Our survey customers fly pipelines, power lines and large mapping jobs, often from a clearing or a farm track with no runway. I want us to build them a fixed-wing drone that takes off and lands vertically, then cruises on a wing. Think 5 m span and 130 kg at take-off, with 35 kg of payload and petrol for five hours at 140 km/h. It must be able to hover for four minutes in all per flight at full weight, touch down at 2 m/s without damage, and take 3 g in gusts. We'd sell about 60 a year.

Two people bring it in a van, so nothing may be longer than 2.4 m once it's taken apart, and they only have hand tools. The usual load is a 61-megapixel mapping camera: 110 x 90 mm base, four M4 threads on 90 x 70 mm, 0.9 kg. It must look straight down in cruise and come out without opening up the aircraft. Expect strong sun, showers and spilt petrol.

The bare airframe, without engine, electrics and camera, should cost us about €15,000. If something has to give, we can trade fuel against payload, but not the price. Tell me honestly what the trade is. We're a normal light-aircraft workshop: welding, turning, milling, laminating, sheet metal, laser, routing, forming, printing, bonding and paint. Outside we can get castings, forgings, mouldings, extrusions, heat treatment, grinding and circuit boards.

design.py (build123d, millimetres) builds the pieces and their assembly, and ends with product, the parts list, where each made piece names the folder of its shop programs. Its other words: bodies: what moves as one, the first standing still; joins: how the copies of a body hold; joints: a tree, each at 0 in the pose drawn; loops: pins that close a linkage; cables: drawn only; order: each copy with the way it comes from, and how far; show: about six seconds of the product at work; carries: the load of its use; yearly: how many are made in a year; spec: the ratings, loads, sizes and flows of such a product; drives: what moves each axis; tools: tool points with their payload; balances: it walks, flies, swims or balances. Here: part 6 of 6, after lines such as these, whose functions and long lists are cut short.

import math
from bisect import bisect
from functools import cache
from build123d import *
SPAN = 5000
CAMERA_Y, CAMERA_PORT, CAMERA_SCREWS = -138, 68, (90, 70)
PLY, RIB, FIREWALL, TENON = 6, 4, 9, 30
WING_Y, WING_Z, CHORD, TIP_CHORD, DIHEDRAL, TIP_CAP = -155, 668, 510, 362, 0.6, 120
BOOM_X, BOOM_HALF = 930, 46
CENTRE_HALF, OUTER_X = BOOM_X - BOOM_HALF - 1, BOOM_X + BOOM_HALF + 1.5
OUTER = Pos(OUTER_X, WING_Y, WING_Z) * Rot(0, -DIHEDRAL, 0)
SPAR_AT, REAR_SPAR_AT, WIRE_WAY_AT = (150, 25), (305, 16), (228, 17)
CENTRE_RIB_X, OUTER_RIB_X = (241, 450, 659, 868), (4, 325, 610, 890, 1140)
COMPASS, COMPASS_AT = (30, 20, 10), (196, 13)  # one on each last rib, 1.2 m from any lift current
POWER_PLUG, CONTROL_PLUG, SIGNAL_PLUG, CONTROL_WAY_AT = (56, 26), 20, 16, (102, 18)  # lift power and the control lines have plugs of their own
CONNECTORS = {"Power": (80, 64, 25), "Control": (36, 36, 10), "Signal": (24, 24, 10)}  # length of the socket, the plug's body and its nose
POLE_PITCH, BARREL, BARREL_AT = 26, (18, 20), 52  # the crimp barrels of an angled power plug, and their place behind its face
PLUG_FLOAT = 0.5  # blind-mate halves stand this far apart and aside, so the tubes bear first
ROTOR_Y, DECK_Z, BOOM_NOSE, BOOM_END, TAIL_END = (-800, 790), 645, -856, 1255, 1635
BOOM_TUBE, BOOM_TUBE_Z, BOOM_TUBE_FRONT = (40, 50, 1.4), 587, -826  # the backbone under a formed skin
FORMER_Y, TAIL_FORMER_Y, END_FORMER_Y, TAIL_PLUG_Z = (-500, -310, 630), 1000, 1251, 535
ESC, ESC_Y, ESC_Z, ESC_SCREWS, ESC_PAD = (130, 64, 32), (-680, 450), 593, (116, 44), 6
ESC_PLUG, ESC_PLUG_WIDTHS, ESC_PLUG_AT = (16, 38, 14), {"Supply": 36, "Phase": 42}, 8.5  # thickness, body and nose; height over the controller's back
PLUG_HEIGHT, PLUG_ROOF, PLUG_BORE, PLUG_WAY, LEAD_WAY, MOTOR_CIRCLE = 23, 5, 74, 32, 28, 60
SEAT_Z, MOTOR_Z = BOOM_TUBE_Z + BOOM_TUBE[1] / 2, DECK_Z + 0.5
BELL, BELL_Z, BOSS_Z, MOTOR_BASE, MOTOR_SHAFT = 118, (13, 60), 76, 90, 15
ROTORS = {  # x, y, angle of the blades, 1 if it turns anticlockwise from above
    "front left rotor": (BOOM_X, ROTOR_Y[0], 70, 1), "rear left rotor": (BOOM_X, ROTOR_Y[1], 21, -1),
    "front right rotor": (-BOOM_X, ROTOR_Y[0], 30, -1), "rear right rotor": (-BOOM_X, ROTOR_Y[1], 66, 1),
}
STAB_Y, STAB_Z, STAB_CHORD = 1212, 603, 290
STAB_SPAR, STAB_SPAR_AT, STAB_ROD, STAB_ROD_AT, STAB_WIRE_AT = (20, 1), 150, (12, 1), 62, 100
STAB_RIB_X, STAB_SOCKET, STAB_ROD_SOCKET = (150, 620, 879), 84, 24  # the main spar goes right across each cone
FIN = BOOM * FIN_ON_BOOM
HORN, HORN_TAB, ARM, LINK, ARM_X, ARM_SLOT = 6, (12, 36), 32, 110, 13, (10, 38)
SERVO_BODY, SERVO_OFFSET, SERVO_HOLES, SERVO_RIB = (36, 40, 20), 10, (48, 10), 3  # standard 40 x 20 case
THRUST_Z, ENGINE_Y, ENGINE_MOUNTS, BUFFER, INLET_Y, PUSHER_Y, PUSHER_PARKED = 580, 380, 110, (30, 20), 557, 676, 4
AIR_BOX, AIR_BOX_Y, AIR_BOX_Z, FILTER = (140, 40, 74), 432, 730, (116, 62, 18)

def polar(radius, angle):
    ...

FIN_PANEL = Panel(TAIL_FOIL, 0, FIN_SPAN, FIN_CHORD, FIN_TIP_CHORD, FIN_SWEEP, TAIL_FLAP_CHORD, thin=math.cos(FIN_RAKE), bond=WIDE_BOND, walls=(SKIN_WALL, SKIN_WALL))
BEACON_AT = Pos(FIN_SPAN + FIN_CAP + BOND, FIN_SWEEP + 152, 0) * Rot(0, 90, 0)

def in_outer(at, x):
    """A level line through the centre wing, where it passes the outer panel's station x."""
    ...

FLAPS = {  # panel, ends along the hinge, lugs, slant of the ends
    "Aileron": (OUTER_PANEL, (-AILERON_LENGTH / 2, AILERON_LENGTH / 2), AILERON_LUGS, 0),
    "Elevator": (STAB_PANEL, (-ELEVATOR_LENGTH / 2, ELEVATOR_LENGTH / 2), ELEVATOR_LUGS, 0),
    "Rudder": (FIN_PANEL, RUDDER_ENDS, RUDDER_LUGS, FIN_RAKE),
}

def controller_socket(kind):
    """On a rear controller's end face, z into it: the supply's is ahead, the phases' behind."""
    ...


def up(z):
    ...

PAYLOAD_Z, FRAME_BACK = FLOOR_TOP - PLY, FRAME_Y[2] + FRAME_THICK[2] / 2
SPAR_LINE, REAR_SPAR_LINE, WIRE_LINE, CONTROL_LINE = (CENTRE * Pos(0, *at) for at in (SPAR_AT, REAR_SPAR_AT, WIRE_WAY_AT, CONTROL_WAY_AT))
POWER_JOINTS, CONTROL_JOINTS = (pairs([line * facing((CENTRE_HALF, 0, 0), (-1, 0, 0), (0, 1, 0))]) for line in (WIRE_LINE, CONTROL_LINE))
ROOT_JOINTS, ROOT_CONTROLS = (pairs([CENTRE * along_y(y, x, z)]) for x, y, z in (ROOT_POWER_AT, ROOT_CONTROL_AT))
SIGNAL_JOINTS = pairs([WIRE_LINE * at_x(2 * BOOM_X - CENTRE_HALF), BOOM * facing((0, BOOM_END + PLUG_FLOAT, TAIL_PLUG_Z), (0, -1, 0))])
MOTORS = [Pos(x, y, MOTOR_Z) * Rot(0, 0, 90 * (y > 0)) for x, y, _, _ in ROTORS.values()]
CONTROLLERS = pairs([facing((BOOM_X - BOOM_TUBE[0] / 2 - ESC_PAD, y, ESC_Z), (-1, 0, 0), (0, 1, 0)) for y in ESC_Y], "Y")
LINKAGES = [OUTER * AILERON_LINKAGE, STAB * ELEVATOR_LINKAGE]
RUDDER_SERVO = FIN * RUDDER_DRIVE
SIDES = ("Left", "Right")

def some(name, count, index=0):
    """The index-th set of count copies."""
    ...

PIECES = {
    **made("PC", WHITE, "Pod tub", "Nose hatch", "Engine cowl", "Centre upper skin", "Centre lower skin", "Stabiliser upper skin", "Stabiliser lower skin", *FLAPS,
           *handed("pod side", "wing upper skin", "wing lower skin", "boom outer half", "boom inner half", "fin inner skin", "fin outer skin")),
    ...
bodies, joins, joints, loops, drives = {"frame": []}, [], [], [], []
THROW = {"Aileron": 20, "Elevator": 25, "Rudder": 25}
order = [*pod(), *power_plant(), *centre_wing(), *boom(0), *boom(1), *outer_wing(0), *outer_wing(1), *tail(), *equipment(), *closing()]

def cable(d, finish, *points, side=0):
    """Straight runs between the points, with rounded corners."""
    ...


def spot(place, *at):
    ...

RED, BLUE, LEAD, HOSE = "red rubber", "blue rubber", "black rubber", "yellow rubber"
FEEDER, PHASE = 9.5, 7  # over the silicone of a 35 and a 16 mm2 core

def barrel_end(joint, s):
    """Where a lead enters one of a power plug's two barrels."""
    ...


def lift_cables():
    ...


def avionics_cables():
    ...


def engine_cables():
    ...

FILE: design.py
def wing_cables(side):
    def run(d, finish, *points):
        return cable(d, finish, *points, side=side)

    def feeder(finish, s):
        """From the root's socket, under the spar and out along the wing."""
        x, y, z = spot(ROOT_JOINTS[0], s * POLE_PITCH / 2, 0, power)
        end, low = spot(POWER_JOINTS[0], -s * POLE_PITCH / 2, 0, power + PLUG_FLOAT), WING_Z - 8
        return run(FEEDER, finish, (x, y, z), (x, y + 14, z), (x, y + 58, low), (x, 20, low), (x + 40, *end[1:]), end)

    def plugged(kind, dz):
        """Straight into the back of a rear controller's plug."""
        at = CONTROLLERS[1] * controller_socket(kind)
        return [spot(up(dz) * at, 0, 0, -ESC_PLUG[1] - behind) for behind in (14, 0)]

    def branch(s, way):
        """From a barrel of the boom's plug, through the saddle and down beside the tube, forward or aft."""
        (x, y, z), level = barrel_end(POWER_JOINTS[0] * up(-4.5 * way), s), 625
        return (x, y, z), (x, y, level - 4 * (way > 0)), (inner - 4 + 4 * s * way, y + 55 * way, level)

    _, way_y, way_z = WIRE_LINE.position
    power, control, signal = (lengths[0] for lengths in CONNECTORS.values())
    inner, outer, front = BOOM_X - 32, BOOM_X + 32, ESC_Y[0] + ESC[0] / 2
    control_plug = [spot(CONTROL_JOINTS[0], 0, 0, -control - behind) for behind in (0, 18)]
    control_ends = spot(ROOT_CONTROLS[0], 0, 0, control), spot(CONTROL_JOINTS[0], 0, 0, control + PLUG_FLOAT)
    tail_plug, hinge_line = spot(SIGNAL_JOINTS[1], 0, 0, -signal), FIN * FIN_PANEL.hinge
    stab_y, lead_x, wing_socket = STAB_Y + STAB_WIRE_AT, BOOM_X - 57, spot(SIGNAL_JOINTS[0], 0, 0, signal + PLUG_FLOAT)
    poles, slack = ((RED, -1), (LEAD, 1)), ((-130, 20), (-210, -22), (-280, 0), (-340, 0), (-405, -22), (-470, 0))  # lets a front controller come out to its plugs
    front_phases = [(ESC_Y[0] - 56 + 8 * k, high, spot(MOTORS[0], *polar(MOTOR_BASE / 2, angle), 4)) for k, (high, angle) in enumerate(((650, 166), (657, 143), (658, 120)))]
    rear_phases = [(plugged("Phase", 13 - 13 * k)[::-1], BOOM_TUBE_Z - 1 - 7.5 * k, *polar(4.1, angle)) for k, angle in enumerate((-120, 0, 120))]
    past_servo = [spot(OUTER, along, aft, in_outer(WIRE_WAY_AT, along)[1] + 4) for along, aft in (
        (OUTER_RIB_X[2] + 20, WIRE_WAY_AT[0]), (700, 186), (830, 186), (OUTER_RIB_X[3] - 20, WIRE_WAY_AT[0]), (OUTER_RIB_X[4] + 35, WIRE_WAY_AT[0]))]
    return [
        feeder(RED, 1), feeder(LEAD, -1), run(6, BLUE, control_ends[0], (control_ends[0][0], *control_ends[1][1:]), control_ends[1]),
        *(run(8, finish, *branch(s, -1), *((inner, y, BOOM_TUBE_Z - 12 * s + dz) for y, dz in slack), (inner, front, BOOM_TUBE_Z - 12 * s)) for finish, s in poles),
        *(run(8, finish, *branch(s, 1), *plugged("Supply", 9 * s)) for finish, s in poles),
        run(3, BLUE, *control_plug, (BOOM_X, -80, 650), (inner - 8, -85, 640), (inner - 8, -100, 612), *((inner, y, BOOM_TUBE_Z + dz) for y, dz in slack), (inner, front, BOOM_TUBE_Z)),
        run(3, BLUE, *control_plug, (BOOM_X, -35, 648), (inner - 8, 60, 646), (inner - 8, 290, ESC_Z + 5), *plugged("Supply", 0)),
        *(run(PHASE, LEAD, (lead_x, at, ESC_Z + ESC[1] / 2), (lead_x, at, high), foot) for at, high, foot in front_phases),
        *(run(PHASE, LEAD, *plug, (inner, FORMER_Y[2] - 10, z), (inner - 3.4 + dx, ROTOR_Y[1] + dy, z), (BOOM_X - LEAD_WAY + dx, ROTOR_Y[1] + dy, MOTOR_Z)) for plug, z, dx, dy in rear_phases),
        run(5, BLUE, *control_plug, (BOOM_X + 7, -40, 646), (BOOM_X + 10, 8, 646), (outer, 35, 646), (outer, way_y, 646), (outer, way_y, way_z - SIGNAL_PLUG / 2)),
        run(4, BLUE, wing_socket, (OUTER_X + OUTER_RIB_X[2] + 40, way_y, way_z), spot(LINKAGES[0], -60, SERVO_OFFSET - LINK, 0), spot(LINKAGES[0], -27, SERVO_OFFSET - LINK, 0)),
        run(3, BLUE, (*wing_socket[:2], way_z + 4), *past_servo, *(spot(OUTER, OUTER_RIB_X[4] + out, *COMPASS_AT) for out in (35, RIB / 2 + COMPASS[2]))),
        run(5, BLUE, *control_plug, (BOOM_X + 7, -45, 636), (BOOM_X + 10, 8, 636), (outer, 35, 636), (outer, 130, 600),
            (outer, 1040, 600), (outer, 1100, 545), (BOOM_X, 1170, TAIL_PLUG_Z), spot(SIGNAL_JOINTS[1], 0, 0, signal + PLUG_FLOAT)),
        run(4, BLUE, tail_plug, (BOOM_X, stab_y - 12, TAIL_PLUG_Z), (inner, stab_y, 550), (inner, stab_y, STAB_Z), (STAB_RIB_X[1] - 40, stab_y, STAB_Z),
            spot(LINKAGES[1], 50, 20 - LINK, 0), spot(LINKAGES[1], 9, 20 - LINK, 0)),
        run(4, BLUE, tail_plug, (BOOM_X, 1350, 521), (BOOM_X, 1500, 521), (BOOM_X + 8, 1560, 515), spot(RUDDER_SERVO, -55, SERVO_OFFSET, 0), spot(RUDDER_SERVO, 9 - SERVO_BODY[0], SERVO_OFFSET, 0)),
        run(2, BLUE, tail_plug, (BOOM_X, 1370, 527), (BOOM_X + 7, 1410, 560), spot(FIN, -20, 150, -4), spot(hinge_line, 10, -140, 0), spot(hinge_line, 55, -140, 0), spot(hinge_line, 150, -85, 0),
            spot(hinge_line, 338, -85, 0), spot(FIN, 362, 322, 0), spot(FIN, 394, 322, 0), spot(FIN * BEACON_AT, 0, 0, -24), spot(FIN * BEACON_AT, 0, 0, 0)),
    ]


# Lift rail, 89 V, 3.2 kWh or five minutes of hover. With losses and sag it draws 310 A in hover and 670 A at full thrust; the packs give 900 A.
#   Two strings of two packs > contactor > a 250 A fuse for each wing > the plug under its root > the plug at its boom > two 220 A controllers >
#   three phases to each lift motor, with a plug on each side of a controller; the return passes the monitor's shunt. Cores are 35 mm2 as far as the booms, 25 mm2 to each controller and
#   16 mm2 for each phase. Every stud has its boot. The monitor (volts, amps and the packs' thermistors) and the controllers report by CAN.
# Avionics rail, 22 V, 8 A and 20 A at most: the 6S pack and the generator each feed the signal board through a fuse of their own. From there
#   each of these has its own fuse: six servos (2.5 A at stall), each fin's beacon, radio, camera, engine control unit, and through the arming
#   switch and a transistor the contactor's coil. The switch's second pole stops the engine's ignition. A two-core lead from the pack's second
#   socket to the engine control unit, fused there, starts the engine and brings the generator's charge back.
# Logic rails, 5 V, 2 A each, from two regulators with a fuse each: both feed the autopilot; one the satellite receiver, the monitor and the left
#   compass, the other the pilot's receiver and the right compass. The autopilot's outputs pass the board and each wing's round
#   control plugs to the controllers and servos. A coax runs to each antenna, and the camera's video lead to the radio.
# The engine control unit drives the pump, the injector, the ignition and the throttle servo, and limits the throttle
#   by the cylinders' temperature. Yellow lines carry fuel, each wired on its barb:
#   pick-up on the tank's floor > pump, the filler's line, and the breather's. The orange one, to the injector, has a fire sleeve.
#   Leads of several cores are drawn as one
CABLES = [*lift_cables(), *avionics_cables(), *engine_cables(), *wing_cables(0), *wing_cables(1)]

SURFACES = {f"{side} {surface}".lower(): THROW[surface] for surface in FLAPS for side in SIDES}

product = {
    "name": "Fixed-wing VTOL survey drone",
    "yearly": 60,
    "pieces": PIECES,
    "bodies": bodies,
    "joins": joins,
    "joints": joints,
    "loops": loops,
    "drives": drives,
    "tools": [{"on": "Payload plate-1", "at": [0, CAMERA_Y, PAYLOAD_Z], "payload_kg": 35}],
    "carries": [{"on": ["Payload plate-1"], "newtons": 343}],
    "balances": True,  # it flies, and stands on its bows
    "cables": CABLES,
    "order": order,
    "show": [
        {"move": SURFACES, "seconds": 0.6},
        {"move": {name: -throw for name, throw in SURFACES.items()}, "seconds": 0.8},
        {"move": {**dict.fromkeys(SURFACES, 0), **dict.fromkeys(ROTORS, 1080)}, "seconds": 1.6, "steady": True},
        {"move": {**dict.fromkeys(ROTORS, 2160), "throttle": 80, "pusher": 1080, "left elevator": 10, "right elevator": -10}, "seconds": 1.6, "steady": True},
        {"move": {"pusher": 2520, "throttle": 50, "left aileron": 15, "right aileron": 15, "left rudder": 15, "right rudder": 15}, "seconds": 1.4, "steady": True},
    ],
    # 130 kg at take-off, less 35 of payload and 17 of fuel. With its polycarbonate skins this build
    # weighs 88.7 kg and its power cables 3.5, which leaves 38 for payload and fuel together
    "spec": {"size": [SPAN, None, None], "grams": 78000,
             "flows": [{"of": "air", "bar": 0, "in": [0, AIR_BOX_Y + 30, AIR_BOX_Z], "out": [0, INLET_Y, THRUST_Z + 60], "open": {"throttle": 80}}],
             "hot": {"Engine-1": 90, **dict.fromkeys(some("Cylinder", 2), 250), **dict.fromkeys(some("Silencer", 2), 300)}},  # Engine-1 is the crankcase
}
